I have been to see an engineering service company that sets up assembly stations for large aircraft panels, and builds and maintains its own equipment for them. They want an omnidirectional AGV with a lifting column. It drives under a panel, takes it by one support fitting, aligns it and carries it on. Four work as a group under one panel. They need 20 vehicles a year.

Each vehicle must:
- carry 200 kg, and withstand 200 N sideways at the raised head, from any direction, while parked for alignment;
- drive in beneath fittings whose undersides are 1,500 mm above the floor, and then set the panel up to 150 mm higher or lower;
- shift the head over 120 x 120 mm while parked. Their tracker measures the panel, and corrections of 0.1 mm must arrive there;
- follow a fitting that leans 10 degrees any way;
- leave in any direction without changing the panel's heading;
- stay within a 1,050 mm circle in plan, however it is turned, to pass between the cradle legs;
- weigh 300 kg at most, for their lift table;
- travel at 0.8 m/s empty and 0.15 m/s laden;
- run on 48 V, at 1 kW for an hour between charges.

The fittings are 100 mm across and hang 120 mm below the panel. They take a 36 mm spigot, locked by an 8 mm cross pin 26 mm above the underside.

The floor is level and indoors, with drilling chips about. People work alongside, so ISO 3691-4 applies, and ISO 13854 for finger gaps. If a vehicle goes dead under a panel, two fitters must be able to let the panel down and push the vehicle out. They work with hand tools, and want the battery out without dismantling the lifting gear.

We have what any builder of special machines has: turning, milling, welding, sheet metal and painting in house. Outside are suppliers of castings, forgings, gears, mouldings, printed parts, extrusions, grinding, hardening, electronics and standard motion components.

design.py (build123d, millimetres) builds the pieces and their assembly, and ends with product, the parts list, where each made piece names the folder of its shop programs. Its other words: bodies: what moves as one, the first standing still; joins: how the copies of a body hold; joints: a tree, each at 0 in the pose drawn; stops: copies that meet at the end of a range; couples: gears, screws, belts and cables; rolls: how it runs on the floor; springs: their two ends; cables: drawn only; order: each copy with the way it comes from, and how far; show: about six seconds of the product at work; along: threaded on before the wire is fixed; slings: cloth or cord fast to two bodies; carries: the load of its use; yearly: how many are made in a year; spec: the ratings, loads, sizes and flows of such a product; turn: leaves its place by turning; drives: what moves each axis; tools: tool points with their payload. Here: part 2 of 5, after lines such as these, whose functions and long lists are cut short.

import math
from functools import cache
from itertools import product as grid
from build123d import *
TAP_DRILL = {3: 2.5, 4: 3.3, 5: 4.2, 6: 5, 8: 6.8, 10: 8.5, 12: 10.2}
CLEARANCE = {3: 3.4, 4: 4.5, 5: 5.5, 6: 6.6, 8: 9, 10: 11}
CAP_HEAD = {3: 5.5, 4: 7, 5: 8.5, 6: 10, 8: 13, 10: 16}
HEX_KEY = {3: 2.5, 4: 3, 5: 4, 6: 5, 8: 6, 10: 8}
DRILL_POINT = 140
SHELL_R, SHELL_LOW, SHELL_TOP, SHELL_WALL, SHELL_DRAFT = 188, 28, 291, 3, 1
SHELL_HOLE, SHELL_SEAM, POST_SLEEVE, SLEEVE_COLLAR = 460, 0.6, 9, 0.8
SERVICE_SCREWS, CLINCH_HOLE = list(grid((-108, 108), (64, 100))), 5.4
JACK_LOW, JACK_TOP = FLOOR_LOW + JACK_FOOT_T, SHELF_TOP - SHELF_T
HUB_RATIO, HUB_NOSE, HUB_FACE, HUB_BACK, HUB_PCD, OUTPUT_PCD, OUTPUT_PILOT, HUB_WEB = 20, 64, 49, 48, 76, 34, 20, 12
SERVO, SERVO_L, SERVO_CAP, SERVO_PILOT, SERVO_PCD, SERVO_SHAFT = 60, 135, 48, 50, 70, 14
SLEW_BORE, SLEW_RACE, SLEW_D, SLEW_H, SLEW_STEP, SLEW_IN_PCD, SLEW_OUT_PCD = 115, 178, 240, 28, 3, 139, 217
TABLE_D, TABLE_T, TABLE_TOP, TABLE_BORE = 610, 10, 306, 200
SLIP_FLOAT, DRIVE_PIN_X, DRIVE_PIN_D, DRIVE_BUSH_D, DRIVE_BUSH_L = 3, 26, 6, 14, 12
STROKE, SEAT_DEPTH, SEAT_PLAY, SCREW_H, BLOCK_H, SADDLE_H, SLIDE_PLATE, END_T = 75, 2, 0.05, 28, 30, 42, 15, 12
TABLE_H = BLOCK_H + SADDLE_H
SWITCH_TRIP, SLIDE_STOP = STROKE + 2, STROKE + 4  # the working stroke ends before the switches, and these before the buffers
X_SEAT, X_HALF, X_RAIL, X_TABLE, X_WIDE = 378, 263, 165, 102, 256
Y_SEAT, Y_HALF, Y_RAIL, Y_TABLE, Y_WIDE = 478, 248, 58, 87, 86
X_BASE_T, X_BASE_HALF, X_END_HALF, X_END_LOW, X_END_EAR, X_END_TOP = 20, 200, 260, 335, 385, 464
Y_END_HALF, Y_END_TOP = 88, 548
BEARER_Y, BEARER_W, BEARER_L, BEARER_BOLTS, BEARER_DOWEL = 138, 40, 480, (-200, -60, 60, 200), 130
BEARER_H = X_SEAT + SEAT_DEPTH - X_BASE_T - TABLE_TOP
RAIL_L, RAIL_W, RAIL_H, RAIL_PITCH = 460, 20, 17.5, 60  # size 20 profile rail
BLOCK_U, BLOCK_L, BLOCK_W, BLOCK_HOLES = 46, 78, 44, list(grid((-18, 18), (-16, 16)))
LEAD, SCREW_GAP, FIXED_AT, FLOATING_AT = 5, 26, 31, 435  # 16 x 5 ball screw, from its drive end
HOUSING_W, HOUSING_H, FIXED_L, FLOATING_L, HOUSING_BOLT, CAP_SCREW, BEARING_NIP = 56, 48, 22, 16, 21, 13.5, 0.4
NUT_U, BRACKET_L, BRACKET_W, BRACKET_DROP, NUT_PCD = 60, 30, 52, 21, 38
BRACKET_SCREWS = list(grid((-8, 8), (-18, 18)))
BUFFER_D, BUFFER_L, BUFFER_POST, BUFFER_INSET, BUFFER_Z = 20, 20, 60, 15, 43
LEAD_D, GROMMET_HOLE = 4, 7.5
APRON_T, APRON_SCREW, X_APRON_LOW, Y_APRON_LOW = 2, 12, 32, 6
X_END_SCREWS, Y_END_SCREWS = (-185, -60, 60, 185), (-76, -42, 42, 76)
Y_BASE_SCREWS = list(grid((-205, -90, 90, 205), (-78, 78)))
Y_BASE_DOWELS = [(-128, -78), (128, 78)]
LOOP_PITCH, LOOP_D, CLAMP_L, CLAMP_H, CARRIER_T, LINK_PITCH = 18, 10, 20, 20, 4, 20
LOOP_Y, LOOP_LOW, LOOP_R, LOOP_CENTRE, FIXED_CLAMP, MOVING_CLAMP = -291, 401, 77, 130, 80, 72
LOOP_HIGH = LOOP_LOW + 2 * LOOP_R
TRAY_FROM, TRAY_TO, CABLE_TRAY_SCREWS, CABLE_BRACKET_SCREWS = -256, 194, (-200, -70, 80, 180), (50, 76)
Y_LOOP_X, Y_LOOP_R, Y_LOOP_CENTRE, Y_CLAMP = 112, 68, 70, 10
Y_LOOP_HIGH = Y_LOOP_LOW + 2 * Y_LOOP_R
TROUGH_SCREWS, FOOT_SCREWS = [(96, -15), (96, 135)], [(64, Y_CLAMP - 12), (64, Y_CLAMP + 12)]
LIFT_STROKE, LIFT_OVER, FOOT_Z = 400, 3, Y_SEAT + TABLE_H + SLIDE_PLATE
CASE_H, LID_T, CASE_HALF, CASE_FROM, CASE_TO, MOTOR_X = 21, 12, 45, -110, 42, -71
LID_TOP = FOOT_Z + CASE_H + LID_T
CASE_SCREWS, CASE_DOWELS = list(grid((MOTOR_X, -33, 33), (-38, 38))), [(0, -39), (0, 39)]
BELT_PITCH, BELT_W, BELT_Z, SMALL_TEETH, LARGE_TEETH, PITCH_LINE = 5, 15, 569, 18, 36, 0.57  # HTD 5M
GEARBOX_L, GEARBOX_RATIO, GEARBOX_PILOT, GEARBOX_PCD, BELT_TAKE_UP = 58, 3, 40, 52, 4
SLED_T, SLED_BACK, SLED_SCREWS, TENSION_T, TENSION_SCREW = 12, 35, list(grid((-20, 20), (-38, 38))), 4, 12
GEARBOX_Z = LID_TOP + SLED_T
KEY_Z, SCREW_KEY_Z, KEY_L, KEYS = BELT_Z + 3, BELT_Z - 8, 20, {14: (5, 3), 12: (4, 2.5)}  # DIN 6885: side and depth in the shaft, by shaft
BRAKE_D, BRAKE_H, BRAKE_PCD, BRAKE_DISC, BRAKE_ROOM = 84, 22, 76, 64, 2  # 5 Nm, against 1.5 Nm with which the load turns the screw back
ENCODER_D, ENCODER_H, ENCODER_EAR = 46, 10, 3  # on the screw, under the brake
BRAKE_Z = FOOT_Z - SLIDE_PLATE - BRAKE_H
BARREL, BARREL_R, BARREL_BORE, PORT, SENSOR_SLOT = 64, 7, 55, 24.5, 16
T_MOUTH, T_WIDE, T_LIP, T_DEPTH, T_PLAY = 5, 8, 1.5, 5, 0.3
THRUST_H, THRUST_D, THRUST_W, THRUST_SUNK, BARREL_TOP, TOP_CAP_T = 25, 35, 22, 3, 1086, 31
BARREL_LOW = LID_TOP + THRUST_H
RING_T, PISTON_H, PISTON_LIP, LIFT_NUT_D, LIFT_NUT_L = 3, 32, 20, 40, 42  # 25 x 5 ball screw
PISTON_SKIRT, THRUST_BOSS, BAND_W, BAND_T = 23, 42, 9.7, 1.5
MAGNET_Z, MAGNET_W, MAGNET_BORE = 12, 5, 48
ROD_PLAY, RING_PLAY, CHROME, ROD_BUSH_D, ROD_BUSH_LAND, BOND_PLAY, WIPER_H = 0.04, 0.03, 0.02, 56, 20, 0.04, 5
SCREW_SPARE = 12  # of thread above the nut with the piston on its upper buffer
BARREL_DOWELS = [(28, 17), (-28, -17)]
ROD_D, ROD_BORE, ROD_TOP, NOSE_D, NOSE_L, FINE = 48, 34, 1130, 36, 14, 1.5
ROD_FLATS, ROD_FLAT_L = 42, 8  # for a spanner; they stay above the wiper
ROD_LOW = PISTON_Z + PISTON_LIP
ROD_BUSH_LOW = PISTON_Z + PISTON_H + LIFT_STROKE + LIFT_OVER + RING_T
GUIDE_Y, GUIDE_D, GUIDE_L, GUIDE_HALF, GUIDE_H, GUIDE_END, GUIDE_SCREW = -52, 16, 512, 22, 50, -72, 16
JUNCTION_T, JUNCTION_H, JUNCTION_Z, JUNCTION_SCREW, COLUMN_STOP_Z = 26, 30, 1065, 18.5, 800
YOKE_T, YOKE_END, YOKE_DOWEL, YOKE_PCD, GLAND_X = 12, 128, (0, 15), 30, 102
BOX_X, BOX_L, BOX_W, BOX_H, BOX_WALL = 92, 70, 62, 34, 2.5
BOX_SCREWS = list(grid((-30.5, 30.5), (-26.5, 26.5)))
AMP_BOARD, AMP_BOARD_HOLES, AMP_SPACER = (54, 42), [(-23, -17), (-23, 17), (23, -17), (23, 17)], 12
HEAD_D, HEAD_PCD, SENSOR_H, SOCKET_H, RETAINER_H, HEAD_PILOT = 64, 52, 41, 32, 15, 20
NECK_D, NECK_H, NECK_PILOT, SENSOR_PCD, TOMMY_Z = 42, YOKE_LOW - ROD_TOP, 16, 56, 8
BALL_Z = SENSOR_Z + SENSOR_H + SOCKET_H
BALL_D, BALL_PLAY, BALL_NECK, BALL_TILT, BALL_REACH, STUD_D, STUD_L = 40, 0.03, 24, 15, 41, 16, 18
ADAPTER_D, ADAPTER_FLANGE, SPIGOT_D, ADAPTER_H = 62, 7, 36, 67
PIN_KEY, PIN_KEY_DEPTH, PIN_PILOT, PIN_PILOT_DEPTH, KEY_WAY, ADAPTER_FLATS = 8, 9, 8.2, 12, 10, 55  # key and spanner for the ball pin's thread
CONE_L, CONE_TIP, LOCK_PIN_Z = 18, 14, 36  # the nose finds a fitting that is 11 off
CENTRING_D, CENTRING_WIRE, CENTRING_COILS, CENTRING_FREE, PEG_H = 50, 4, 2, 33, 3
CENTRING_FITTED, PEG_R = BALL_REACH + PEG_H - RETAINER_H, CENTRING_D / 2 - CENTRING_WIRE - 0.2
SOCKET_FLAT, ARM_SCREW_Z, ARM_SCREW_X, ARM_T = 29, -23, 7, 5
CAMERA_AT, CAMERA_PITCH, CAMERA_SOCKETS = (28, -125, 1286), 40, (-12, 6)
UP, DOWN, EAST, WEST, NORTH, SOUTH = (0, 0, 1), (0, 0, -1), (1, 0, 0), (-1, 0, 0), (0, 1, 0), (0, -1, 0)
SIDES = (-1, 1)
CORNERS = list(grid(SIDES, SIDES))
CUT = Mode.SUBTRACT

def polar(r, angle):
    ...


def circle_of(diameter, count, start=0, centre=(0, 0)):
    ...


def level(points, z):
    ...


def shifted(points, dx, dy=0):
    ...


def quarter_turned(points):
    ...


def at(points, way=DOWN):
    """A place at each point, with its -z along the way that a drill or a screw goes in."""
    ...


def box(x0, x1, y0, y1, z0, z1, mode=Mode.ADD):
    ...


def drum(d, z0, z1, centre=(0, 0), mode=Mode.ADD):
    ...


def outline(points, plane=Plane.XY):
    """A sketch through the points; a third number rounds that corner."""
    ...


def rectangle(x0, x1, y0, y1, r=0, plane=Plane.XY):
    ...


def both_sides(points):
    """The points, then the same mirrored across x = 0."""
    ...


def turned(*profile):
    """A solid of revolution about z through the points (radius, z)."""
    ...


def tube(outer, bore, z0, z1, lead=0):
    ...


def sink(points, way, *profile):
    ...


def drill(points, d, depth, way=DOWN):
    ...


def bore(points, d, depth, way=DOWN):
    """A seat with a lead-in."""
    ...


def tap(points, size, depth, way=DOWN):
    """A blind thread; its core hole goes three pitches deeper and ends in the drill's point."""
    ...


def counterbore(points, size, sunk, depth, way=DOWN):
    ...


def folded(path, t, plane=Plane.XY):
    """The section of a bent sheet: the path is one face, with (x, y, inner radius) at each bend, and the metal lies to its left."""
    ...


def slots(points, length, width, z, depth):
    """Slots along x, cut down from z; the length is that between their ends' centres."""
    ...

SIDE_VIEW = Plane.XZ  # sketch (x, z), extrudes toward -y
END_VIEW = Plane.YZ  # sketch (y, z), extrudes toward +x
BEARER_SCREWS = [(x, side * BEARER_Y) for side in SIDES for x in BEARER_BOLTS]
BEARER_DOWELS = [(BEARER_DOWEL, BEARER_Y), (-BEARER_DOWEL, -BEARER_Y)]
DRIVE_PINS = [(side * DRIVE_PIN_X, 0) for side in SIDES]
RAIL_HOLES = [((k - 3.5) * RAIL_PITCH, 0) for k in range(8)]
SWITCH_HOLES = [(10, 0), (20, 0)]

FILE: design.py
# A switch lies in the base's groove; the nut's bracket or flange passes 1 or 2 over its eye, so no overrun can strike it.
SWITCH_EYES = {-1: NUT_U - BRACKET_L / 2 - SWITCH_TRIP, 1: NUT_U + BRACKET_L / 2 + 10 + SWITCH_TRIP}
SWITCH_SCREWS = [(eye + side * u, 0) for side, eye in SWITCH_EYES.items() for u, _ in SWITCH_HOLES]
SIDE_SCREWS = (-BLOCK_U, BLOCK_U)


def blocks(rail):
    return [(su * BLOCK_U, sv * rail) for sv in SIDES for su in SIDES]


def block_screws(rail):
    return [p for spot in blocks(rail) for p in shifted(BLOCK_HOLES, *spot)]


def rail_screws(rail):
    return [p for side in SIDES for p in shifted(RAIL_HOLES, 0, side * rail)]


def housing_screws(half):
    return [(SCREW_GAP - half + u, side * HOUSING_BOLT) for u in (FIXED_AT + BEARING_NIP + FIXED_L / 2, FLOATING_AT + 4) for side in SIDES]


def make_turntable():
    with BuildPart() as part:
        drum(TABLE_D, 0, TABLE_T)
        bore([(0, 0, 0)], TABLE_BORE, TABLE_T, UP)
        drill(level(circle_of(SLEW_OUT_PCD, 12, 15), TABLE_T), CLEARANCE[8], TABLE_T)
        drill(level(BEARER_SCREWS + BEARER_DOWELS, TABLE_T), 10, TABLE_T)
    return part.part


def make_bearer():
    with BuildPart() as part:
        box(-BEARER_L / 2, BEARER_L / 2, -BEARER_W / 2, BEARER_W / 2, 0, BEARER_H)
        extrude(rectangle(-44, 44, -20, 38, 12, SIDE_VIEW), BEARER_W, both=True, mode=CUT)  # cable way
        drill([(x, 0, BEARER_H) for x in BEARER_BOLTS], CLEARANCE[10], BEARER_H)
        drill([(BEARER_DOWEL, 0, BEARER_H)], 10, BEARER_H)
    return part.part


def slide_base(half, wide, thick, rail, end_screws):
    """Seats with shoulders for two rails and the bearing housings, and the holes that both slides share"""
    low = SEAT_DEPTH - thick
    box(-half, half, -wide, wide, low, SEAT_DEPTH)
    for v, width in ((-rail, RAIL_W), (0, HOUSING_W), (rail, RAIL_W)):
        box(-half, half, v - width / 2 - SEAT_PLAY, v + width / 2 + SEAT_PLAY, 0, SEAT_DEPTH, CUT)
    drill(level(rail_screws(rail), 0), 5, -low)
    drill(level(housing_screws(half), 0), 6, -low)
    drill(level(SWITCH_SCREWS, 0), 3, -low)
    for side in SIDES:
        tap([(side * half, v, low + thick / 2) for v in end_screws], 5, 12.5, (-side, 0, 0))


TRAY_SCREW_Z, STAGE_BOLT_SUNK = -10, 14


def make_x_base():
    with BuildPart() as part:
        slide_base(X_HALF, X_BASE_HALF, X_BASE_T, X_RAIL, X_END_SCREWS)
        counterbore(level(BEARER_SCREWS, SEAT_DEPTH), 10, STAGE_BOLT_SUNK, X_BASE_T)
        drill(level(BEARER_DOWELS, SEAT_DEPTH), 10, X_BASE_T)
        drill(level(DRIVE_PINS, 0), DRIVE_PIN_D, X_BASE_T)
        tap([(x, -X_BASE_HALF, TRAY_SCREW_Z) for x in CABLE_TRAY_SCREWS], 5, 11, NORTH)
    return part.part


def make_y_base():
    with BuildPart() as part:
        slide_base(Y_HALF, Y_END_HALF, SLIDE_PLATE, Y_RAIL, Y_END_SCREWS)
        counterbore(level(Y_BASE_SCREWS, SEAT_DEPTH), 6, 6.5, SLIDE_PLATE)
        drill(level(Y_BASE_DOWELS, SEAT_DEPTH), 8, SLIDE_PLATE)
    return part.part


def slide_table(half, wide, rail):
    extrude(rectangle(-half, half, -wide, wide, 4), SLIDE_PLATE, UP)
    counterbore(level(block_screws(rail) + shifted(BRACKET_SCREWS, NUT_U), SLIDE_PLATE), 5, 7, SLIDE_PLATE)
    for side in SIDES:
        tap([(u, side * wide, SLIDE_PLATE / 2) for u in SIDE_SCREWS], 4, 8, (0, -side, 0))


def make_x_table():
    with BuildPart() as part:
        slide_table(X_TABLE, X_WIDE, X_RAIL)
        drill(level(quarter_turned(Y_BASE_SCREWS), SLIDE_PLATE), 6, SLIDE_PLATE)
        drill(level(quarter_turned(Y_BASE_DOWELS), SLIDE_PLATE), 8, SLIDE_PLATE)
        drill(level(TROUGH_SCREWS, SLIDE_PLATE), 4, SLIDE_PLATE)
    return part.part


BRAKE_SCREWS, ENCODER_SCREWS = circle_of(BRAKE_PCD, 3), circle_of(BRAKE_PCD, 2, 90)
BRAKE_LEAD, ENCODER_LEAD = (31, 54), (31, 76)


def make_y_table():
    """The column's foot; like the Y slide, it lies a quarter turn from the column."""
    on_slide = lambda points: level([(y, -x) for x, y in points], SLIDE_PLATE)
    with BuildPart() as part:
        slide_table(Y_TABLE, Y_WIDE, Y_RAIL)
        drill([(0, 0, SLIDE_PLATE)], 32, SLIDE_PLATE)  # for the pulley's hub
        drill(on_slide([BRAKE_LEAD, ENCODER_LEAD]), GROMMET_HOLE, SLIDE_PLATE)
        drill(on_slide(CASE_SCREWS), 6, SLIDE_PLATE)
        drill(on_slide(CASE_DOWELS), 5, SLIDE_PLATE)
        drill(on_slide(BRAKE_SCREWS + FOOT_SCREWS), 4, SLIDE_PLATE)
    return part.part


def saddle(half):
    with BuildPart() as part:
        box(-half, half, -BLOCK_W / 2, BLOCK_W / 2, 0, SADDLE_H)
        drill([(side * BLOCK_U + u, v, SADDLE_H) for side in SIDES for u, v in BLOCK_HOLES], CLEARANCE[5], SADDLE_H)
        for side in SIDES:
            tap([(side * half, 0, APRON_SCREW)], 4, 8, (-side, 0, 0))
    return part.part


def make_x_saddle():
    return saddle(X_TABLE)


def make_y_saddle():
    with BuildPart() as part:
        add(saddle(Y_TABLE))
        drum(BRAKE_D + 2 * BRAKE_ROOM, 0, SADDLE_H, (0, -Y_RAIL), CUT)  # room for the screw brake
    return part.part


LEAD_HOLE = (35, 22)


def end_plate(shape, screws, thick, rail, motor=False, bracket=()):
    """Drawn lying: y is the height above the rails' seat, and z = 0 is the inner face."""
    with BuildPart() as part:
        extrude(outline(both_sides(shape)), END_T, UP)
        counterbore([(x, SEAT_DEPTH - thick / 2, END_T) for x in screws], 5, 6, END_T)
        drill([(BUFFER_INSET - rail, BUFFER_Z, END_T)], 6, END_T)  # the buffer's post
        if motor:
            bore([(0, SCREW_H, END_T)], SERVO_PILOT, END_T)
            drill(level(circle_of(SERVO_PCD, 4, 45, (0, SCREW_H)) + list(bracket), END_T), 5, END_T)
            drill([(*LEAD_HOLE, END_T)], GROMMET_HOLE, END_T)  # the limit switches' leads
    return part.part


X_END = [(X_BASE_HALF, X_END_LOW - X_SEAT, 2), (X_BASE_HALF, X_END_EAR - X_SEAT, 6), (X_END_HALF, X_END_EAR - X_SEAT, 2), (X_END_HALF, X_END_TOP - X_SEAT, 2)]
Y_END = [(Y_END_HALF, SEAT_DEPTH - SLIDE_PLATE, 2), (Y_END_HALF, Y_END_TOP - Y_SEAT, 2)]
BRACKET_SCREW_Z = 10


def make_x_motor_plate():
    return end_plate(X_END, X_END_SCREWS, X_BASE_T, X_RAIL, True)


def make_x_end_plate():
    return end_plate(X_END, X_END_SCREWS, X_BASE_T, X_RAIL)


def make_y_motor_plate():
    return end_plate(Y_END, Y_END_SCREWS, SLIDE_PLATE, Y_RAIL, True, [(x, BRACKET_SCREW_Z) for x in CABLE_BRACKET_SCREWS])


def make_y_end_plate():
    return end_plate(Y_END, Y_END_SCREWS, SLIDE_PLATE, Y_RAIL)


HOUSING_SCREWS = list(grid((-CAP_SCREW, CAP_SCREW), repeat=2))


def housing(length):
    """About the screw's axis, which is x"""
    box(0, length, -HOUSING_W / 2, HOUSING_W / 2, -SCREW_H, HOUSING_H - SCREW_H)
    drill([(length / 2, side * HOUSING_BOLT, HOUSING_H - SCREW_H) for side in SIDES], CLEARANCE[6], HOUSING_H)


def make_fixed_housing():
    with BuildPart() as part:
        housing(FIXED_L)
        drill([(0, 0, 0)], 24, FIXED_L, EAST)
        bore([(0, 0, 0)], 28, 16 - BEARING_NIP, EAST)  # bearing pair 7001; it stands proud, so that the cap clamps it
        tap([(0, v, z) for v, z in HOUSING_SCREWS], 4, 9, EAST)
    return part.part


def make_floating_housing():
    with BuildPart() as part:
        housing(FLOATING_L)
        bore([(0, 0, 0)], 26, FLOATING_L, EAST)  # bearing 6000
    return part.part


def make_bearing_cap():
    with BuildPart() as part:
        extrude(rectangle(-19, 19, -19, 19, 4), 5, UP)
        drill([(0, 0, 5)], 24, 5)
        drill(level(HOUSING_SCREWS, 5), CLEARANCE[4], 5)
    return part.part


NUT_SCREWS = [polar(NUT_PCD / 2, a) for a in (-45, 0, 45, 135, 180, 225)]


def make_nut_bracket():
    top = TABLE_H - SCREW_H
    with BuildPart() as part:
        box(-BRACKET_L / 2, BRACKET_L / 2, -BRACKET_W / 2, BRACKET_W / 2, -BRACKET_DROP, top)
        bore([(BRACKET_L / 2, 0, 0)], 28, BRACKET_L, WEST)
        tap([(BRACKET_L / 2, v, z) for v, z in NUT_SCREWS], 5, 12, WEST)
        tap(level(BRACKET_SCREWS, top), 5, 14)
    return part.part


def apron_path(half, wide):
    return [(half + APRON_T, 0.3 - wide), (half + APRON_T, wide + APRON_T, APRON_T), (-half - APRON_T, wide + APRON_T)]


def apron(half, wide, rail, low, notch):
    """One end and one side of a moving table; the end carries a bellows."""
    top = TABLE_H + SLIDE_PLATE - 1
    with BuildPart() as part:
        extrude(folded(apron_path(half, wide), APRON_T, Plane.XY.offset(low)), top - low, UP)
        extrude(outline(both_sides(notch), END_VIEW.offset(half - 1)), APRON_T + 2, EAST, mode=CUT)  # passes over screw and rails
        drill([(half + APRON_T, side * rail, BLOCK_H + APRON_SCREW) for side in SIDES], CLEARANCE[4], APRON_T, WEST)
        drill([(u, wide + APRON_T, TABLE_H + SLIDE_PLATE / 2) for u in SIDE_SCREWS], CLEARANCE[4], APRON_T, SOUTH)
    return part.part


def make_x_apron():
    return apron(X_TABLE, X_WIDE, X_RAIL, X_APRON_LOW, [(32, 0), (32, 58, 4)])


def make_y_apron():
    return apron(Y_TABLE, Y_WIDE, Y_RAIL, Y_APRON_LOW, [(72, 0), (72, 30, 4), (32, 30, 4), (32, 57, 4)])


CABLE_TRAY_Z, CABLE_BRACKET_Z = LOOP_LOW - CLAMP_H / 2, LOOP_HIGH - CLAMP_H / 2
CABLE_TRAY_PATH = [(0, -30), (0, 0, CARRIER_T), (-126, 0, CARRIER_T), (-126, 22)]
CABLE_BRACKET_PATH = [(0, -64), (0, 0, CARRIER_T), (-60, 0)]


def across_clamp(count):
    """Places one pitch apart across a cable clamp: its ways, or the screws between them."""
    return [(0, (k - (count - 1) / 2) * LOOP_PITCH) for k in range(count)]


def make_cable_tray():
    with BuildPart() as part:
        extrude(folded(CABLE_TRAY_PATH, CARRIER_T, END_VIEW.offset(TRAY_FROM)), TRAY_TO - TRAY_FROM, EAST)
        extrude(rectangle(-22, FIXED_CLAMP - 16, LOOP_Y + X_BASE_HALF - 25, LOOP_Y + X_BASE_HALF + 27, 6), CARRIER_T, DOWN, mode=CUT)  # the cables come up here
        drill([(x, 0, X_SEAT + TRAY_SCREW_Z - CABLE_TRAY_Z) for x in CABLE_TRAY_SCREWS], CLEARANCE[5], CARRIER_T, SOUTH)
        drill(level(shifted(across_clamp(2), FIXED_CLAMP, LOOP_Y + X_BASE_HALF), 0), 4, CARRIER_T)
    return part.part


def make_cable_bracket():
    with BuildPart() as part:
        extrude(folded(CABLE_BRACKET_PATH, CARRIER_T, END_VIEW.offset(41)), 46, EAST)
        drill([(x, 0, Y_SEAT + BRACKET_SCREW_Z - CABLE_BRACKET_Z) for x in CABLE_BRACKET_SCREWS], CLEARANCE[5], CARRIER_T, SOUTH)
        drill(level(shifted(across_clamp(2), MOVING_CLAMP, LOOP_Y + Y_HALF + END_T), 0), 4, CARRIER_T)
    return part.part


def make_chain_trough():
    """Lies on the X table and carries the Y slide's chain over the bellows"""
    with BuildPart() as part:
        extrude(rectangle(Y_END_HALF + 1, Y_LOOP_X + LOOP_PITCH + 1, TROUGH_SCREWS[0][1] - 10, TROUGH_SCREWS[1][1] + 10, 3), CARRIER_T, UP)
        drill(level(TROUGH_SCREWS, CARRIER_T), CLEARANCE[4], CARRIER_T)
        drill([(Y_LOOP_X, Y_CLAMP, CARRIER_T)], 4, CARRIER_T)
    return part.part


FOOT_RISE = Y_LOOP_HIGH - CLAMP_H / 2 - FOOT_Z
FOOT_BRACKET_PATH = [(50, 0), (Y_END_HALF, 0, CARRIER_T), (Y_END_HALF, FOOT_RISE - CARRIER_T, CARRIER_T), (Y_LOOP_X + LOOP_PITCH + 1, FOOT_RISE - CARRIER_T)]


def make_foot_bracket():
    """Takes that chain's moving end along with the column"""
    with BuildPart() as part:
        extrude(folded(FOOT_BRACKET_PATH, CARRIER_T, SIDE_VIEW.offset(-Y_CLAMP)), 20, both=True)
        drill(level(FOOT_SCREWS, CARRIER_T), CLEARANCE[4], CARRIER_T)
        drill([(Y_LOOP_X, Y_CLAMP, FOOT_RISE)], 4, CARRIER_T)
    return part.part


# ---------------------------------------------------------------- lifting column
PORTS = [(sx * PORT, sy * PORT) for sx, sy in CORNERS]
GEARBOX_SCREWS = circle_of(GEARBOX_PCD, 4, 45)
GUIDE_SCREWS = [(side * GUIDE_SCREW, GUIDE_Y) for side in SIDES]
TENSION_SCREWS = [(CASE_FROM, side * TENSION_SCREW, LID_T / 2) for side in SIDES]
GUIDE_BUSH_D, GUIDE_BUSH_L = 22, 46


def case_outline(height):
    extrude(rectangle(CASE_FROM, CASE_TO, -CASE_HALF, CASE_HALF, 6), height, UP)
    drill(level(CASE_SCREWS, height), CLEARANCE[6], height)
    drill(level(CASE_DOWELS, height), 5, height)


def make_belt_case():
    with BuildPart() as part:
        case_outline(CASE_H)
        room = [(MOTOR_X - 26, -25, 7), (-10, -33, 60), (34, -33, 32), (34, 33, 32), (-10, 33, 60), (MOTOR_X - 26, 25, 7)]
        extrude(outline(room), CASE_H, UP, mode=CUT)
    return part.part


def make_case_lid():
    with BuildPart() as part:
        case_outline(LID_T)
        drill([(0, 0, LID_T)], 30, LID_T)
        bore([(0, 0, LID_T)], THRUST_D, THRUST_SUNK)  # bearing pair 7202
        slots([(MOTOR_X, 0)], BELT_TAKE_UP, 36, LID_T, LID_T)  # the motor's pulley passes here
        drill(level(shifted(SLED_SCREWS, MOTOR_X), LID_T), 5, LID_T)
        tap(TENSION_SCREWS, 4, 9, EAST)
        counterbore(level(PORTS, 0), 6, 6.5, LID_T, UP)
    return part.part


def make_gearbox_sled():
    """Slides on the lid to tension the belt, and is set and locked from outside; about the gearbox's axis"""
    front, notch = SERVO / 2, [(8, CASE_HALF, 1), (8, 31, 6.5), (-8, 31, 6.5), (-8, CASE_HALF, 1)]
    half = [(front, CASE_HALF, 4), *notch, (-SLED_BACK, CASE_HALF, 4)]
    with BuildPart() as part:
        extrude(outline(half + [(x, -y, r) for x, y, r in reversed(half)]), SLED_T, UP)
        bore([(0, 0, SLED_T)], GEARBOX_PILOT, SLED_T)
        counterbore(level(GEARBOX_SCREWS, 0), 5, 6, SLED_T, UP)
        slots(SLED_SCREWS, BELT_TAKE_UP, CLEARANCE[5], SLED_T, SLED_T)
        tap([(-SLED_BACK, 0, SLED_T / 2)], 5, 10.5, EAST)
    return part.part


def make_tension_tab():
    """A screw through it draws the sled back. Drawn lying: y is the height above the lid"""
    with BuildPart() as part:
        extrude(rectangle(-20, 20, -LID_T, SLED_T + 1, 2), TENSION_T, UP)
        drill([(side * TENSION_SCREW, -LID_T / 2, TENSION_T) for side in SIDES], CLEARANCE[4], TENSION_T)
        drill([(0, SLED_T / 2, TENSION_T)], CLEARANCE[5], TENSION_T)
    return part.part


def barrel_square(height):
    extrude(rectangle(-BARREL / 2, BARREL / 2, -BARREL / 2, BARREL / 2, BARREL_R), height, UP)


SKIRT_ROOM, SKIRT_ROOM_DEPTH = BARREL_BORE + 0.2, PISTON_SKIRT - RING_T + 2


def make_thrust_housing():
    with BuildPart() as part:
        barrel_square(THRUST_H)
        add(tube(SKIRT_ROOM, THRUST_BOSS, THRUST_H - SKIRT_ROOM_DEPTH, THRUST_H), mode=CUT)  # the piston's skirt comes down into it
        drill([(0, 0, THRUST_H)], 30, THRUST_H)
        drill(level(BARREL_DOWELS, THRUST_H), 4, THRUST_H)
        bore([(0, 0, 0)], THRUST_D, THRUST_W - THRUST_SUNK, UP)
        drill(level(PORTS, THRUST_H), CLEARANCE[6], THRUST_H)
    return part.part


BARREL_L, BARREL_THREAD, JUNCTION_THREAD = BARREL_TOP - BARREL_LOW, 18, 7
JUNCTION_SCREWS = [(BARREL / 2, side * JUNCTION_SCREW, JUNCTION_Z - BARREL_LOW) for side in SIDES]


def t_section(play=0):
    """A slot of the barrel, about its mouth; with play, what slides in it and bears under its lips."""
    neck, foot = (T_MOUTH - play) / 2, (T_WIDE - play) / 2
    return outline(both_sides([(foot, play - T_DEPTH, 0.4), (foot, -T_LIP, 0.4), (neck, -T_LIP), (neck, T_LIP)]))


def barrel_section(inside=BARREL_BORE):
    """The extruded profile: bore, four screw ports and four T-slots."""
    slot = t_section()
    with BuildSketch() as sketch:
        RectangleRounded(BARREL, BARREL, BARREL_R)
        Circle(inside / 2, mode=CUT)
        with Locations(*PORTS):
            Circle(TAP_DRILL[6] / 2, mode=CUT)
        with PolarLocations(0, 2), Locations(*[(side * SENSOR_SLOT, BARREL / 2) for side in SIDES]):
            add(slot, mode=CUT)
    return sketch.sketch


def make_barrel():
    with BuildPart() as part:
        extrude(barrel_section(), BARREL_L, UP)
        drill(level(PORTS, BARREL_L), 6, BARREL_THREAD)
        drill(level(PORTS, 0), 6, BARREL_THREAD, UP)
        sink(level(BARREL_DOWELS, 0), UP, (2, 0), (2, -10), (0, -11.2))
        tap(JUNCTION_SCREWS, 4, JUNCTION_THREAD, WEST)
    return part.part


def make_top_cap():
    half = BARREL / 2
    with BuildPart() as part:
        extrude(outline([(-half, half, BARREL_R), (-half, -half, 3), (-GUIDE_HALF, -half, 6.5), (-GUIDE_HALF, GUIDE_END, 4), (GUIDE_HALF, GUIDE_END, 4), (GUIDE_HALF, -half, 6.5),
                         (half, -half, 3), (half, half, BARREL_R)]), TOP_CAP_T, UP)
        bore([(0, 0, TOP_CAP_T)], ROD_BUSH_D, TOP_CAP_T)  # rod bush, and wiper 48 x 56 x 5
        drill([(0, 0, 0)], ROD_BUSH_D + 3, 4, UP)  # room for the rod bush's flange
        drill([(0, GUIDE_Y, TOP_CAP_T)], GUIDE_D + 2, TOP_CAP_T)
        counterbore(level(PORTS, TOP_CAP_T), 6, 6.5, TOP_CAP_T)
        counterbore(level(GUIDE_SCREWS, TOP_CAP_T), 5, 8, TOP_CAP_T)
    return part.part


def make_rod_guide():
    with BuildPart() as part:
        extrude(rectangle(-GUIDE_HALF, GUIDE_HALF, GUIDE_END - GUIDE_Y, -BARREL / 2 - GUIDE_Y - 0.5, 4), GUIDE_H, UP)
        drill([(0, 0, GUIDE_H)], GUIDE_D + 2, GUIDE_H)
        bore([(0, 0, GUIDE_H)], GUIDE_BUSH_D, GUIDE_BUSH_L + 0.2)  # the bush is shut in between its floor and the top cap
        tap([(x, 0, GUIDE_H) for x, _ in GUIDE_SCREWS], 5, 14)
    return part.part


def make_guide_bush():
    return tube(GUIDE_BUSH_D + 0.04, GUIDE_D + 0.08, 0, GUIDE_BUSH_L, 0.5)


def make_guide_rod():
    with BuildPart() as part:
        r = GUIDE_D / 2
        add(turned((0, 0), (r - 1, 0), (r, 1), (r, GUIDE_L - 0.5), (r - 0.5, GUIDE_L), (0, GUIDE_L)))
        tap([(0, 0, GUIDE_L)], 8, 16)
    return part.part


ROD_BUSH_L = BARREL_TOP + TOP_CAP_T - WIPER_H - ROD_BUSH_LOW


def make_rod_bush():
    """Slid into the top cap with retaining compound, so that its bore keeps its size; its flange is shut in between cap and barrel.
    Its foot centres it in the barrel and stops the piston; the relief below its land is packed with grease"""
    ri, foot, ro, seat, land = ROD_D / 2, BARREL_BORE / 2 - 0.025, (ROD_BUSH_D - BOND_PLAY) / 2, BARREL_TOP - ROD_BUSH_LOW, ROD_BUSH_L - ROD_BUSH_LAND
    flange, relief = ROD_BUSH_D / 2 + 0.9, ROD_D / 2 + 0.6
    return turned((relief, 0), (foot - 0.5, 0), (foot, 0.5), (foot, seat), (flange, seat), (flange, seat + 4), (ro, seat + 4), (ro, ROD_BUSH_L - 0.5), (ro - 0.5, ROD_BUSH_L),
                  (ri, ROD_BUSH_L), (ri, land), (relief, land - 2))


ROD_L, ROD_THREAD, NUT_SCREW_Z, ROD_GROUND = ROD_TOP - ROD_LOW, 10, 30, ROD_D - ROD_PLAY - 2 * CHROME


def make_lift_rod():
    """Chromed tube, drawn without its coat."""
    r, run, ri, seat, nose = ROD_D / 2, ROD_GROUND / 2, ROD_BORE / 2, LIFT_NUT_D / 2, NOSE_D / 2
    with BuildPart() as part:
        add(turned((seat + 0.5, 0), (r - 1, 0), (r, 1), (r, ROD_THREAD), (r - 1.2, ROD_THREAD), (r - 1.2, ROD_THREAD + 3), (run, ROD_THREAD + 3), (run, ROD_L - 1), (run - 1, ROD_L),
                   (nose, ROD_L), (nose, ROD_L - 16), (nose + 0.2, ROD_L - 16), (nose + 0.2, ROD_L - 20), (ri, ROD_L - 20), (ri, LIFT_NUT_L), (seat, LIFT_NUT_L), (seat, 0.5)))
        drill([(r, 0, NUT_SCREW_Z)], 5, 6, WEST)
        for side in SIDES:
            box(-r, r, side * ROD_FLATS / 2, side * r, ROD_L - ROD_FLAT_L, ROD_L, CUT)
    return part.part


PISTON_D, BAND_Z = BARREL_BORE - 0.5, 2 - PISTON_SKIRT


def make_piston():
    """Its skirt carries the guide ring far below the rod bush, even with the rod right out"""
    r, thread, groove, room = PISTON_D / 2, ROD_D / 2, BARREL_BORE / 2 - BAND_T, THRUST_BOSS / 2 + 1
    with BuildPart() as part:
        add(turned((15, 0), (room, 0), (room, -PISTON_SKIRT), (r - 0.5, -PISTON_SKIRT), (r, 0.5 - PISTON_SKIRT), (r, BAND_Z), (groove, BAND_Z), (groove, BAND_Z + BAND_W + 0.2),
                   (r, BAND_Z + BAND_W + 0.2), (r, PISTON_H - 0.5), (r - 0.5, PISTON_H), (thread, PISTON_H), (thread, PISTON_LIP + 3),
                   (thread + 0.2, PISTON_LIP + 3), (thread + 0.2, PISTON_LIP), (15, PISTON_LIP)))
        add(tube(BARREL_BORE, MAGNET_BORE, MAGNET_Z, MAGNET_Z + MAGNET_W + 0.2), mode=CUT)  # ring magnet
    return part.part


BOX_LEADS = [(-10, 0)]
YOKE_SCREWS, SENSOR_SCREWS = circle_of(YOKE_PCD, 4, 45), circle_of(SENSOR_PCD, 4, 45)


def make_yoke():
    """Carries the head, and the guide rod holds it square to the slides."""
    half = BARREL / 2
    with BuildPart() as part:
        extrude(outline([(-half, half, 8), (-half, -half, 8), (-16, -half, 7), (-16, GUIDE_END + 4, 8), (16, GUIDE_END + 4, 8), (16, -half, 7),
                         (YOKE_END, -half, 4), (YOKE_END, half, 4)]), YOKE_T, UP)
        bore([(0, 0, YOKE_T)], NECK_PILOT, YOKE_T)
        counterbore(level(YOKE_SCREWS, YOKE_T), 5, 5.5, YOKE_T)
        counterbore(level(SENSOR_SCREWS, 0), 4, 4.5, YOKE_T, UP)
        counterbore([(0, GUIDE_Y, YOKE_T)], 8, 5, YOKE_T)
        drill(level([YOKE_DOWEL], YOKE_T), 4, YOKE_T)
        drill(level(shifted(BOX_LEADS, BOX_X), YOKE_T), GROMMET_HOLE, YOKE_T)
        drill(level(shifted(BOX_SCREWS + AMP_BOARD_HOLES, BOX_X), YOKE_T), 3, YOKE_T)
    return part.part


def make_amplifier_box():
    """Hangs under the yoke's arm; drawn with its open side down."""
    with BuildPart() as part:
        extrude(rectangle(-BOX_L / 2, BOX_L / 2, -BOX_W / 2, BOX_W / 2, 4), BOX_H, UP)
        fillet(part.edges().group_by(Axis.Z)[-1], 1)
        extrude(rectangle(BOX_WALL - BOX_L / 2, BOX_L / 2 - BOX_WALL, BOX_WALL - BOX_W / 2, BOX_W / 2 - BOX_WALL, 2), BOX_H - BOX_WALL, UP, mode=CUT)
        for spot in BOX_SCREWS:
            drum(7, 0, BOX_H - BOX_WALL, spot)
        drill(level(BOX_SCREWS, BOX_H), CLEARANCE[3], BOX_H)
        drill([(GLAND_X - BOX_X, 0, BOX_H)], 20.5, BOX_WALL)  # gland M20 x 1.5
    return part.part


# ---------------------------------------------------------------- head
HEAD_SCREWS = circle_of(HEAD_PCD, 4, 45)

def make_neck():
    """z = 0 bears on the rod's end. Rod and neck are screwed tight first, by the rod's flats and a tommy bar, and then turned as one until the yoke meets the guide rod."""
    r, pilot, top = NOSE_D / 2, NECK_PILOT / 2 - 0.02, NECK_H + YOKE_T + 2
    with BuildPart() as part:
        add(turned((0, -NOSE_L - 3), (r - 1.2, -NOSE_L - 3), (r, -NOSE_L - 1.8), (r, -3), (r - 1.2, -3), (r - 1.2, 0), (NECK_D / 2, 0), (NECK_D / 2, NECK_H),
                   (pilot, NECK_H), (pilot, top - 0.5), (pilot - 0.5, top), (0, top)))
        tap(level(YOKE_SCREWS, NECK_H), 5, 11)
        sink([(*YOKE_DOWEL, NECK_H)], DOWN, (2, 0), (2, -8), (0, -9.2))
        drill([(NECK_D / 2, 0, TOMMY_Z)], 7, NECK_D, WEST)  # for a tommy bar
    return part.part


def ball_room():
    Sphere(BALL_D / 2 + BALL_PLAY, mode=CUT)


def make_socket():
    """About the ball's centre."""
    pilot = HEAD_PILOT / 2 - 0.02
    with BuildPart() as part:
        add(turned((0, -SOCKET_H - 2), (pilot - 0.5, -SOCKET_H - 2), (pilot, -SOCKET_H - 1.5), (pilot, -SOCKET_H), (HEAD_D / 2, -SOCKET_H), (HEAD_D / 2, 0), (0, 0)))
        ball_room()
        drum(44, -3.4, 0, mode=CUT)  # O-ring 39 x 2.5
        sink([(0, 0, 0)], DOWN, (9, 0), (9, -21), (0, -21 - 9 / math.tan(math.radians(DRILL_POINT / 2))))  # grease pocket
        box(-HEAD_D, HEAD_D, -HEAD_D, -SOCKET_FLAT, -SOCKET_H, 0, CUT)
        drill(level(HEAD_SCREWS, 0), CLEARANCE[5], SOCKET_H)
        tap([(side * ARM_SCREW_X, -SOCKET_FLAT, ARM_SCREW_Z) for side in SIDES], 4, 8.5, NORTH)
    return part.part


def make_retainer():
    """Its mouth is the cone on which the ball pin's neck comes to rest; the peg round it seats the centring spring."""
    top = RETAINER_H + PEG_H
    mouth = lambda z: BALL_NECK / 2 / math.cos(math.radians(BALL_TILT)) + z * math.tan(math.radians(BALL_TILT))
    with BuildPart() as part:
        add(turned((mouth(0), 0), (HEAD_D / 2, 0), (HEAD_D / 2, RETAINER_H - 1), (HEAD_D / 2 - 1, RETAINER_H), (PEG_R, RETAINER_H), (PEG_R, top - 0.5), (PEG_R - 0.5, top), (mouth(top), top)))
        ball_room()
        counterbore(level(HEAD_SCREWS, RETAINER_H), 5, 5, RETAINER_H)
    return part.part


def make_ball_pin():
    """A key through the adapter holds it by its socket. 50 Nm give 15 kN, which keep the shoulder shut up to 65 Nm; the side load makes 13."""
    r, stud, top = BALL_NECK / 2, STUD_D / 2, BALL_REACH + STUD_L
    with BuildPart() as part:
        Sphere(BALL_D / 2)
        box(-BALL_D, BALL_D, -BALL_D, BALL_D, -BALL_D, 1 - BALL_D / 2, CUT)
        add(turned((0, 0), (r, 0), (r, BALL_REACH), (stud - 1.2, BALL_REACH), (stud - 1.2, BALL_REACH + 3), (stud, BALL_REACH + 3), (stud, top - 1.2), (stud - 1.2, top), (0, top)))
        sink([(0, 0, top)], DOWN, (PIN_PILOT / 2, 0), (PIN_PILOT / 2, -PIN_PILOT_DEPTH), (0, -PIN_PILOT_DEPTH - PIN_PILOT / 2 / math.tan(math.radians(DRILL_POINT / 2))))
        hexagon(PIN_KEY, top - PIN_KEY_DEPTH, top, CUT)
    return part.part


def make_centring_spring():
    """Bent between retainer and flange, it rights the free spigot with about 0.35 Nm a degree, against 0.5 Nm of drag"""
    return tube(CENTRING_D, CENTRING_D - 2 * CENTRING_WIRE, 0, CENTRING_FITTED)


def make_adapter():
    """The aircraft part's fitting sits on the flange and is pinned to the spigot, so that the part itself turns about the ball."""
    r, core, flange = SPIGOT_D / 2, (STUD_D - FINE) / 2, PEG_H + ADAPTER_FLANGE
    with BuildPart() as part:
        add(turned((0, 0), (PEG_R - 0.5, 0), (PEG_R, 0.5), (PEG_R, PEG_H), (ADAPTER_D / 2, PEG_H), (ADAPTER_D / 2, flange - 1), (ADAPTER_D / 2 - 1, flange), (r, flange),
                   (r, ADAPTER_H - CONE_L), (CONE_TIP / 2, ADAPTER_H), (0, ADAPTER_H)))
        sink([(0, 0, 0)], UP, (STUD_D / 2, 0), (STUD_D / 2, -21), (core, -21), (core, -26), (0, -26 - core / math.tan(math.radians(DRILL_POINT / 2))))
        drill([(r, 0, LOCK_PIN_Z)], 8.2, SPIGOT_D, WEST)  # for the fitting's locking pin
        drum(KEY_WAY, 0, ADAPTER_H, mode=CUT)
        for side in SIDES:
            box(-ADAPTER_D / 2, ADAPTER_D / 2, side * ADAPTER_FLATS / 2, side * ADAPTER_D, 0, flange, CUT)
    return part.part


ARM_TOP = CAMERA_AT[2] - BALL_Z
ARM_PATH = [(-SOCKET_FLAT, -31), (-SOCKET_FLAT, -9, ARM_T), (-SOCKET_FLAT - ARM_TOP - 9, ARM_TOP, ARM_T), (CAMERA_AT[1] - 22, ARM_TOP)]
CAMERA_SCREWS = [(side * CAMERA_PITCH / 2, 0) for side in SIDES]


def make_camera_arm():
    with BuildPart() as part:
        extrude(folded(ARM_PATH, ARM_T, END_VIEW.offset(-13)), 13 + CAMERA_AT[0] + 30, EAST)
        extrude(rectangle(13, 100, CAMERA_AT[1] + 18, 10, 4, Plane.XY.offset(-40)), 120, UP, mode=CUT)
        drill([(side * ARM_SCREW_X, -SOCKET_FLAT, ARM_SCREW_Z) for side in SIDES], CLEARANCE[4], ARM_T, SOUTH)
        drill(level(shifted(CAMERA_SCREWS, *CAMERA_AT[:2]), ARM_TOP), CLEARANCE[4], ARM_T)
    return part.part


# ---------------------------------------------------------------- bought parts: fasteners and bearings
def hexagon(across, z0, z1, mode=Mode.ADD):
    extrude(outline(circle_of(across / math.cos(math.pi / 6), 6), Plane.XY.offset(z0)), z1 - z0, UP, mode=mode)


def screw(size, length, head, key, top):
    r = size / 2
    with BuildPart() as part:
        add(turned((0, -length), (r - 0.4, -length), (r, 0.4 - length), *head, (0, top)))
        hexagon(key, top - 0.45 * size, top, CUT)
    return part.part


@cache
def cap_screw(size, length):  # ISO 4762
    r = CAP_HEAD[size] / 2
    return screw(size, length, [(size / 2, 0), (r, 0), (r, 0.9 * size), (r - 0.1 * size, size)], HEX_KEY[size], size)


@cache
def button_screw(size, length):  # ISO 7380
    r, high = {3: 2.85, 4: 3.8, 5: 4.75, 6: 5.25}[size], 0.55 * size
    return screw(size, length, [(size / 2, 0), (r, 0), (r, 0.15 * high), (0.8 * r, 0.65 * high), (0.48 * r, high)], HEX_KEY[size] - 1, high)


@cache
def flat_screw(size, length):  # ISO 10642
    return screw(size, length, [(size / 2, -0.62 * size), (1.12 * size, 0)], HEX_KEY[size] - 1, 0)


@cache
def set_screw(size, length):  # ISO 4026
    return screw(size, length, [(size / 2, 0)], size / 2, 0)


def dowel(d, length):  # ISO 2338
    return turned((0, 0), (d / 2 - 0.4, 0), (d / 2, 0.4), (d / 2, length - 0.4), (d / 2 - 0.4, length), (0, length))


def disc(d, high):
    return turned((0, 0), (d / 2, 0), (d / 2, high), (0, high))


def collar_sleeve():
    """Takes a screw's clamping force past the shell's plastic"""
    r, ri = POST_SLEEVE / 2, CLEARANCE[6] / 2
    return turned((ri, -SHELL_WALL), (r, -SHELL_WALL), (r, 0), (8, 0), (8, SLEEVE_COLLAR), (ri, SLEEVE_COLLAR))


def rubber_plug(hole, through=0):
    """Its shank is drawn as sold, a twentieth over the hole; z = 0 is the face that it is pushed into."""
    r, ri = 0.525 * hole, through / 2
    return turned((ri, -6), (r - 0.8, -6), (r, -5), (r, 0), (r + 1.5, 0), (r + 1.5, 1), (ri, 1))


def parallel_key(shaft, play=0):
    """DIN 6885 A, where it lies in an upright shaft, on its +y side."""
    side, sunk = KEYS[shaft]
    with BuildPart() as part:
        with BuildSketch(SIDE_VIEW.offset(sunk - shaft / 2)):
            with Locations((0, KEY_L / 2)):
                SlotOverall(KEY_L + play, side, rotation=90)
        extrude(amount=-side)
    return part.part


def e_clip(groove, outside, thick):  # DIN 6799
    with BuildPart() as part:
        add(tube(outside, groove, 0, thick))
        box(0, outside, -0.43 * groove, 0.43 * groove, 0, thick, CUT)
    return part.part


def thin_nut(size, across, high):
    with BuildPart() as part:
        hexagon(across, 0, high)
        drum(size, 0, high, mode=CUT)
    return part.part


def clinch_nut():
    """M4; its shank is pressed into the sheet below z = 0."""
    return turned((2, -0.9), (CLINCH_HOLE / 2, -0.9), (CLINCH_HOLE / 2, 0), (3.95, 0), (3.95, 2), (2, 2))


def lock_nut(size, outside, nose):
    """A precision lock nut; its nose bears on the inner ring at z = 0."""
    with BuildPart() as part:
        add(turned((size / 2, 0), (nose / 2, 0), (nose / 2, -2), (outside / 2, -2), (outside / 2, -10), (size / 2, -10)))
        with PolarLocations(outside / 2, 4):
            with Locations((0, 0, -6)):
                Box(3, 3, 8, mode=CUT)
    return part.part


def spacer(size, across, high, stud, deep):
    """A hexagon spacer with a stud below and a thread above."""
    with BuildPart() as part:
        hexagon(across, 0, high)
        drum(size, -stud, 0)
        drill([(0, 0, high)], size, deep)
    return part.part


def inner_ring(inside, outside, wide):
    return tube(inside + 0.32 * (outside - inside), inside, 0, wide)


def outer_ring(inside, outside, wide):
    """With the balls and seals, which lie a little below the faces."""
    race, land, r = inside / 2 + 0.16 * (outside - inside) + 0.03, outside / 2 - 0.16 * (outside - inside), outside / 2
    return turned((race, 0.5), (land, 0.5), (land, 0), (r - 0.3, 0), (r, 0.3), (r, wide - 0.3), (r - 0.3, wide), (land, wide), (land, wide - 0.5), (race, wide - 0.5))


def make_slewing_inner():
    r = SLEW_RACE / 2
    with BuildPart() as part:
        add(turned((SLEW_BORE / 2, 0), (r, 0), (r, 11), (r + 5, 16), (r, 21), (r, SLEW_H), (SLEW_BORE / 2, SLEW_H)))
        counterbore(level(circle_of(SLEW_IN_PCD, 12, 15), SLEW_H), 8, 10, SLEW_H)
    return part.part


def make_slewing_outer():
    r, top = SLEW_RACE / 2 + 0.05, SLEW_STEP + SLEW_H
    with BuildPart() as part:
        add(turned((r, SLEW_STEP), (SLEW_D / 2, SLEW_STEP), (SLEW_D / 2, top), (r, top), (r, 21), (r + 5, 16), (r, 11)))
        drill(level(circle_of(SLEW_OUT_PCD, 12, 15), top), 8, SLEW_H)
    return part.part


# ---------------------------------------------------------------- bought parts: motors, reducers, screws and guides
SERVO_SCREWS = circle_of(SERVO_PCD, 4, 45)
SERVO_SOCKET = (0, -SERVO / 2 - 10, -72)


def chamfered_square(side, corner, z0, z1):
    a, b = side / 2, side / 2 - corner
    extrude(outline(both_sides([(b, -a), (a, -b), (a, b), (b, a)]), Plane.XY.offset(z0)), z1 - z0, UP)


def make_servo_stator():
    """z = 0 is the flange's face."""
    back = SERVO_CAP - SERVO_L
    with BuildPart() as part:
        chamfered_square(SERVO, 3, back, 0)
        for sx, sy in CORNERS:
            extrude(rectangle(sx * 19.5, sx * 45, sy * 19.5, sy * 45, 5, Plane.XY.offset(back)), -back - 7, UP, mode=CUT)
        drum(SERVO_PILOT, 0, 3)
        box(-10, 10, SERVO_SOCKET[1], -SERVO / 2, SERVO_SOCKET[2] - 10, SERVO_SOCKET[2] + 10)  # keyed socket: power, brake and encoder
        drill(level(SERVO_SCREWS, 0), CLEARANCE[5], 7)
        drum(SERVO_SHAFT + 0.06, back, 3, mode=CUT)
        drum(33, -70.1, -15.9, mode=CUT)
    return part.part


def make_servo_cap():
    """The housing of brake and encoder, with the seam of its cover and four screws in flutes."""
    seat, screws = SERVO_CAP - SERVO_L - 12, circle_of(54, 4, 45)
    with BuildPart() as part:
        chamfered_square(SERVO, 17, -SERVO_L + 6, SERVO_CAP - SERVO_L)
        add(turned((0, -SERVO_L), (21, -SERVO_L), (26, -SERVO_L + 6), (0, -SERVO_L + 6)))
        add(tube(2 * SERVO, SERVO - 1, -114, -113), mode=CUT)
        drill([(0, 0, -SERVO_L)], 26, 0.6, UP)
        drill(level(screws, -SERVO_L), 8, SERVO_L + seat, UP)
        with Locations(*at(level(screws, seat), UP)):
            add(cap_screw(3, 6))
        drum(SERVO_SHAFT + 0.06, -118, SERVO_CAP - SERVO_L, mode=CUT)
        drum(44, -108, -98, mode=CUT)
    return part.part


def make_servo_rotor():
    r = SERVO_SHAFT / 2
    return turned((0, -116), (r, -116), (r, -105), (20, -105), (20, -101), (r, -101), (r, -70), (16, -70), (16, -16), (r, -16), (r, 29.5), (r - 0.5, 30), (0, 30))


def motor_adapter(back):
    drum(SERVO_PILOT, back, back + 4, mode=CUT)
    drill(level(SERVO_SCREWS, back), 5, 12, UP)
    drill([(SERVO, 9.5, back + 11)], 6, SERVO, WEST)  # for the key of the clamp hub


def make_hub_reducer_case():
    """z = 0 is the mounting flange's face."""
    with BuildPart() as part:
        chamfered_square(SERVO, 3, -HUB_BACK, -24)
        drum(HUB_NOSE, -24, 40)
        drum(88, -8, 0)
        drill(level(circle_of(HUB_PCD, 4), 0), CLEARANCE[6], 8)
        motor_adapter(-HUB_BACK)
        drum(24.06, -HUB_BACK, 10, mode=CUT)
        drum(48.06, 9.9, 40, mode=CUT)
        drum(54, 19.9, 26.1, mode=CUT)
    return part.part


def make_hub_reducer_output():
    with BuildPart() as part:
        drum(48, 10, HUB_FACE)
        drum(53, 20, 26)
        drum(OUTPUT_PILOT, HUB_FACE, HUB_FACE + 5)
        drill(level(circle_of(OUTPUT_PCD, 6), HUB_FACE), 6, 15)
    return part.part


def reducer_input(back, front):
    """The sun gear, with a slit clamp hub and its screw for the motor's shaft."""
    with BuildPart() as part:
        add(turned((SERVO_SHAFT / 2, back + 5), (12, back + 5), (12, front), (0, front), (0, back + 32), (SERVO_SHAFT / 2, back + 32)))
        box(-0.5, 0.5, 0, 12, back, back + 18, CUT)
        with Locations(*at([(0, 9.5, back + 11)], WEST)):
            Cylinder(1.5, 9)
    return part.part


def make_gearbox_case():
    with BuildPart() as part:
        chamfered_square(SERVO, 8, -GEARBOX_L + 14, 0)
        chamfered_square(SERVO + 2, 3, -GEARBOX_L, -GEARBOX_L + 14)
        drum(GEARBOX_PILOT, 0, 3)
        drill(level(GEARBOX_SCREWS, 0), 5, 12)
        motor_adapter(-GEARBOX_L)
        drum(24.06, -GEARBOX_L, -20, mode=CUT)
        drum(34, -20.1, -9.9, mode=CUT)
        drum(SERVO_SHAFT + 0.06, -10, 3, mode=CUT)
    return part.part


def make_gearbox_output():
    with BuildPart() as part:
        drum(33, -20, -10)
        drum(SERVO_SHAFT, -10, GEARBOX_Z - BELT_Z)
        with Locations((0, 0, GEARBOX_Z - KEY_Z - KEY_L)):
            add(parallel_key(SERVO_SHAFT, 0.2), mode=CUT)
    return part.part


def pulley_radius(teeth):
    return teeth * BELT_PITCH / math.pi / 2 - PITCH_LINE


def pulley(teeth, shaft, hub):
    r = pulley_radius(teeth)
    with BuildPart() as part:
        with BuildSketch():
            Circle(r)
            with PolarLocations(r - 0.6, teeth):
                Circle(1.5, mode=CUT)
        extrude(amount=BELT_W + 1)
        drum(2 * r + 5, BELT_W + 1, BELT_W + 2.5)
        drum(hub, BELT_W + 1, BELT_W + 9.5)
        drum(shaft, -2, 30, mode=CUT)
        side, sunk = KEYS[shaft]
        box(-side / 2, side / 2, 0, shaft / 2 - sunk + side + 0.3, -2, 30, CUT)
        drill([(0, hub / 2, BELT_W + 6)], 4, hub / 2, SOUTH)
    return part.part


def make_belt():
    small, large = pulley_radius(SMALL_TEETH), pulley_radius(LARGE_TEETH)
    wrap = math.degrees(math.acos((large - small) / -MOTOR_X))

    def loop(more):
        a, b = polar(small + more, 180 - wrap), polar(large + more, 180 - wrap)
        with BuildSketch() as sketch:
            with BuildLine():
                ThreePointArc((MOTOR_X + a[0], a[1]), (MOTOR_X - small - more, 0), (MOTOR_X + a[0], -a[1]))
                Line((MOTOR_X + a[0], -a[1]), (b[0], -b[1]))
                ThreePointArc((b[0], -b[1]), (large + more, 0), b)
                Line(b, (MOTOR_X + a[0], a[1]))
            make_face()
        return sketch.sketch

    with BuildPart() as part:
        extrude(loop(2 * PITCH_LINE), BELT_W, UP)
        extrude(loop(0), BELT_W, UP, mode=CUT)
    return part.part


def make_ball_screw():
    """16 x 5 with machined ends; z = 0 is the drive end."""
    end = FLOATING_AT + 8
    return turned((0, 0), (5, 0), (5, 16), (6, 16), (6, FIXED_AT + 16), (8, FIXED_AT + 16), (8, FLOATING_AT), (5, FLOATING_AT), (5, end),
                  (4, end), (4, end + 1.05), (5, end + 1.05), (5, end + 4), (0, end + 4))


def make_ball_nut():
    with BuildPart() as part:
        drum(48, 0, 10)
        box(-20, 20, -24, 24, 0, 10, Mode.INTERSECT)
        drum(28, -32, 0)
        drum(16.06, -32, 10, mode=CUT)
        drill(level(quarter_turned(NUT_SCREWS), 10), CLEARANCE[5], 10)
    return part.part


def make_coupling():
    folds = [p for k in range(4) for p in ((12, 13 + 3 * k), (12, 14 + 3 * k), (15.5, 14 + 3 * k), (15.5, 16 + 3 * k))]
    return turned((7, 0), (16, 0), (16, 13), *folds, (12, 25), (12, 26), (16, 26), (16, 39), (5, 39), (5, 22), (7, 22))


RAIL_SECTION = [(RAIL_W / 2, 0), (RAIL_W / 2, 4), (7.5, 7), (7.5, 10), (RAIL_W / 2, 12.5), (RAIL_W / 2, RAIL_H - 1.5), (RAIL_W / 2 - 1.5, RAIL_H)]


def make_rail():
    with BuildPart() as part:
        extrude(outline(both_sides(RAIL_SECTION), END_VIEW), RAIL_L / 2, both=True)
        counterbore(level(RAIL_HOLES, RAIL_H), 5, 8.5, RAIL_H)
    return part.part


def make_rail_block():
    with BuildPart() as part:
        box(-25.5, 25.5, -BLOCK_W / 2, BLOCK_W / 2, 4.6, BLOCK_H)
        box(-BLOCK_L / 2, BLOCK_L / 2, 0.5 - BLOCK_W / 2, BLOCK_W / 2 - 0.5, 4.6, BLOCK_H - 1)  # end caps with wipers
        channel = [(v + 0.04, z + 0.04 * (z > 13)) for v, z in RAIL_SECTION]
        extrude(outline(both_sides(channel), END_VIEW), BLOCK_L, both=True, mode=CUT)
        drill(level(BLOCK_HOLES, BLOCK_H), 5, 7)
    return part.part


LIFT_SCREW_LOW, BEARING_Z = BRAKE_Z - ENCODER_H, LID_TOP - THRUST_SUNK


def make_lift_screw():
    """25 x 5 with a machined end; z = 0 is its foot."""
    z = lambda height: height - LIFT_SCREW_LOW
    with BuildPart() as part:
        top = z(ROD_LOW + LIFT_NUT_L + LIFT_STROKE + LIFT_OVER + SCREW_SPARE)
        add(turned((0, 0), (5, 0), (6, 1), (6, z(BEARING_Z - 10.5)), (7.5, z(BEARING_Z - 10.5)), (7.5, z(BEARING_Z + THRUST_W)), (12.5, z(BEARING_Z + THRUST_W)), (12.5, top - 1), (11.5, top), (0, top)))
        box(-6, 6, 5, 7, 0, ENCODER_H + BRAKE_H, CUT)  # the hubs of brake and encoder slide on this flat
        with Locations((0, 0, z(SCREW_KEY_Z))):
            add(parallel_key(12, 0.2), mode=CUT)
    return part.part


def make_lift_nut():
    with BuildPart() as part:
        add(tube(LIFT_NUT_D, 25.06, 0, LIFT_NUT_L, 0.5))
        box(LIFT_NUT_D / 2 - 1.5, LIFT_NUT_D, -2.55, 2.55, NUT_SCREW_Z - 8, NUT_SCREW_Z + 8, CUT)  # keyway
    return part.part


def make_brake_body():
    with BuildPart() as part:
        add(turned((9, 0), (BRAKE_D / 2, 0), (BRAKE_D / 2, BRAKE_H), (9, BRAKE_H), (9, 5.6), (BRAKE_DISC / 2 + 1, 5.6), (BRAKE_DISC / 2 + 1, 2.4), (9, 2.4)))
        drill(level(BRAKE_SCREWS, BRAKE_H), CLEARANCE[4], BRAKE_H)
        drill(level(ENCODER_SCREWS, 0), 3, 6, UP)
    return part.part


def make_brake_disc():
    with BuildPart() as part:
        drum(17.9, 2.5, 20)
        drum(BRAKE_DISC, 2.5, 5.5)
        drum(12, 2.5, 20, mode=CUT)
        box(-4, 4, 5, 7, 2.5, 20)
    return part.part


def make_encoder_body():
    """z = 0 lies against the brake."""
    with BuildPart() as part:
        add(turned((8.05, -ENCODER_H), (ENCODER_D / 2, -ENCODER_H), (ENCODER_D / 2, 0), (8.05, 0), (8.05, -3.9), (13.5, -3.9), (13.5, -6.1), (8.05, -6.1)))
        for side in SIDES:
            extrude(rectangle(-6, 6, side * 16, side * BRAKE_D / 2, 4), ENCODER_EAR, DOWN)
        drill(level(ENCODER_SCREWS, 0), CLEARANCE[3], ENCODER_EAR)
    return part.part


def make_encoder_hub():
    with BuildPart() as part:
        drum(16, 1 - ENCODER_H, -1)
        drum(26, -6, -4)
        drum(12, -ENCODER_H, 0, mode=CUT)
        box(-4, 4, 5, 6.5, 1 - ENCODER_H, -1)
    return part.part


RAM_TOP = JACK_TOP - 2
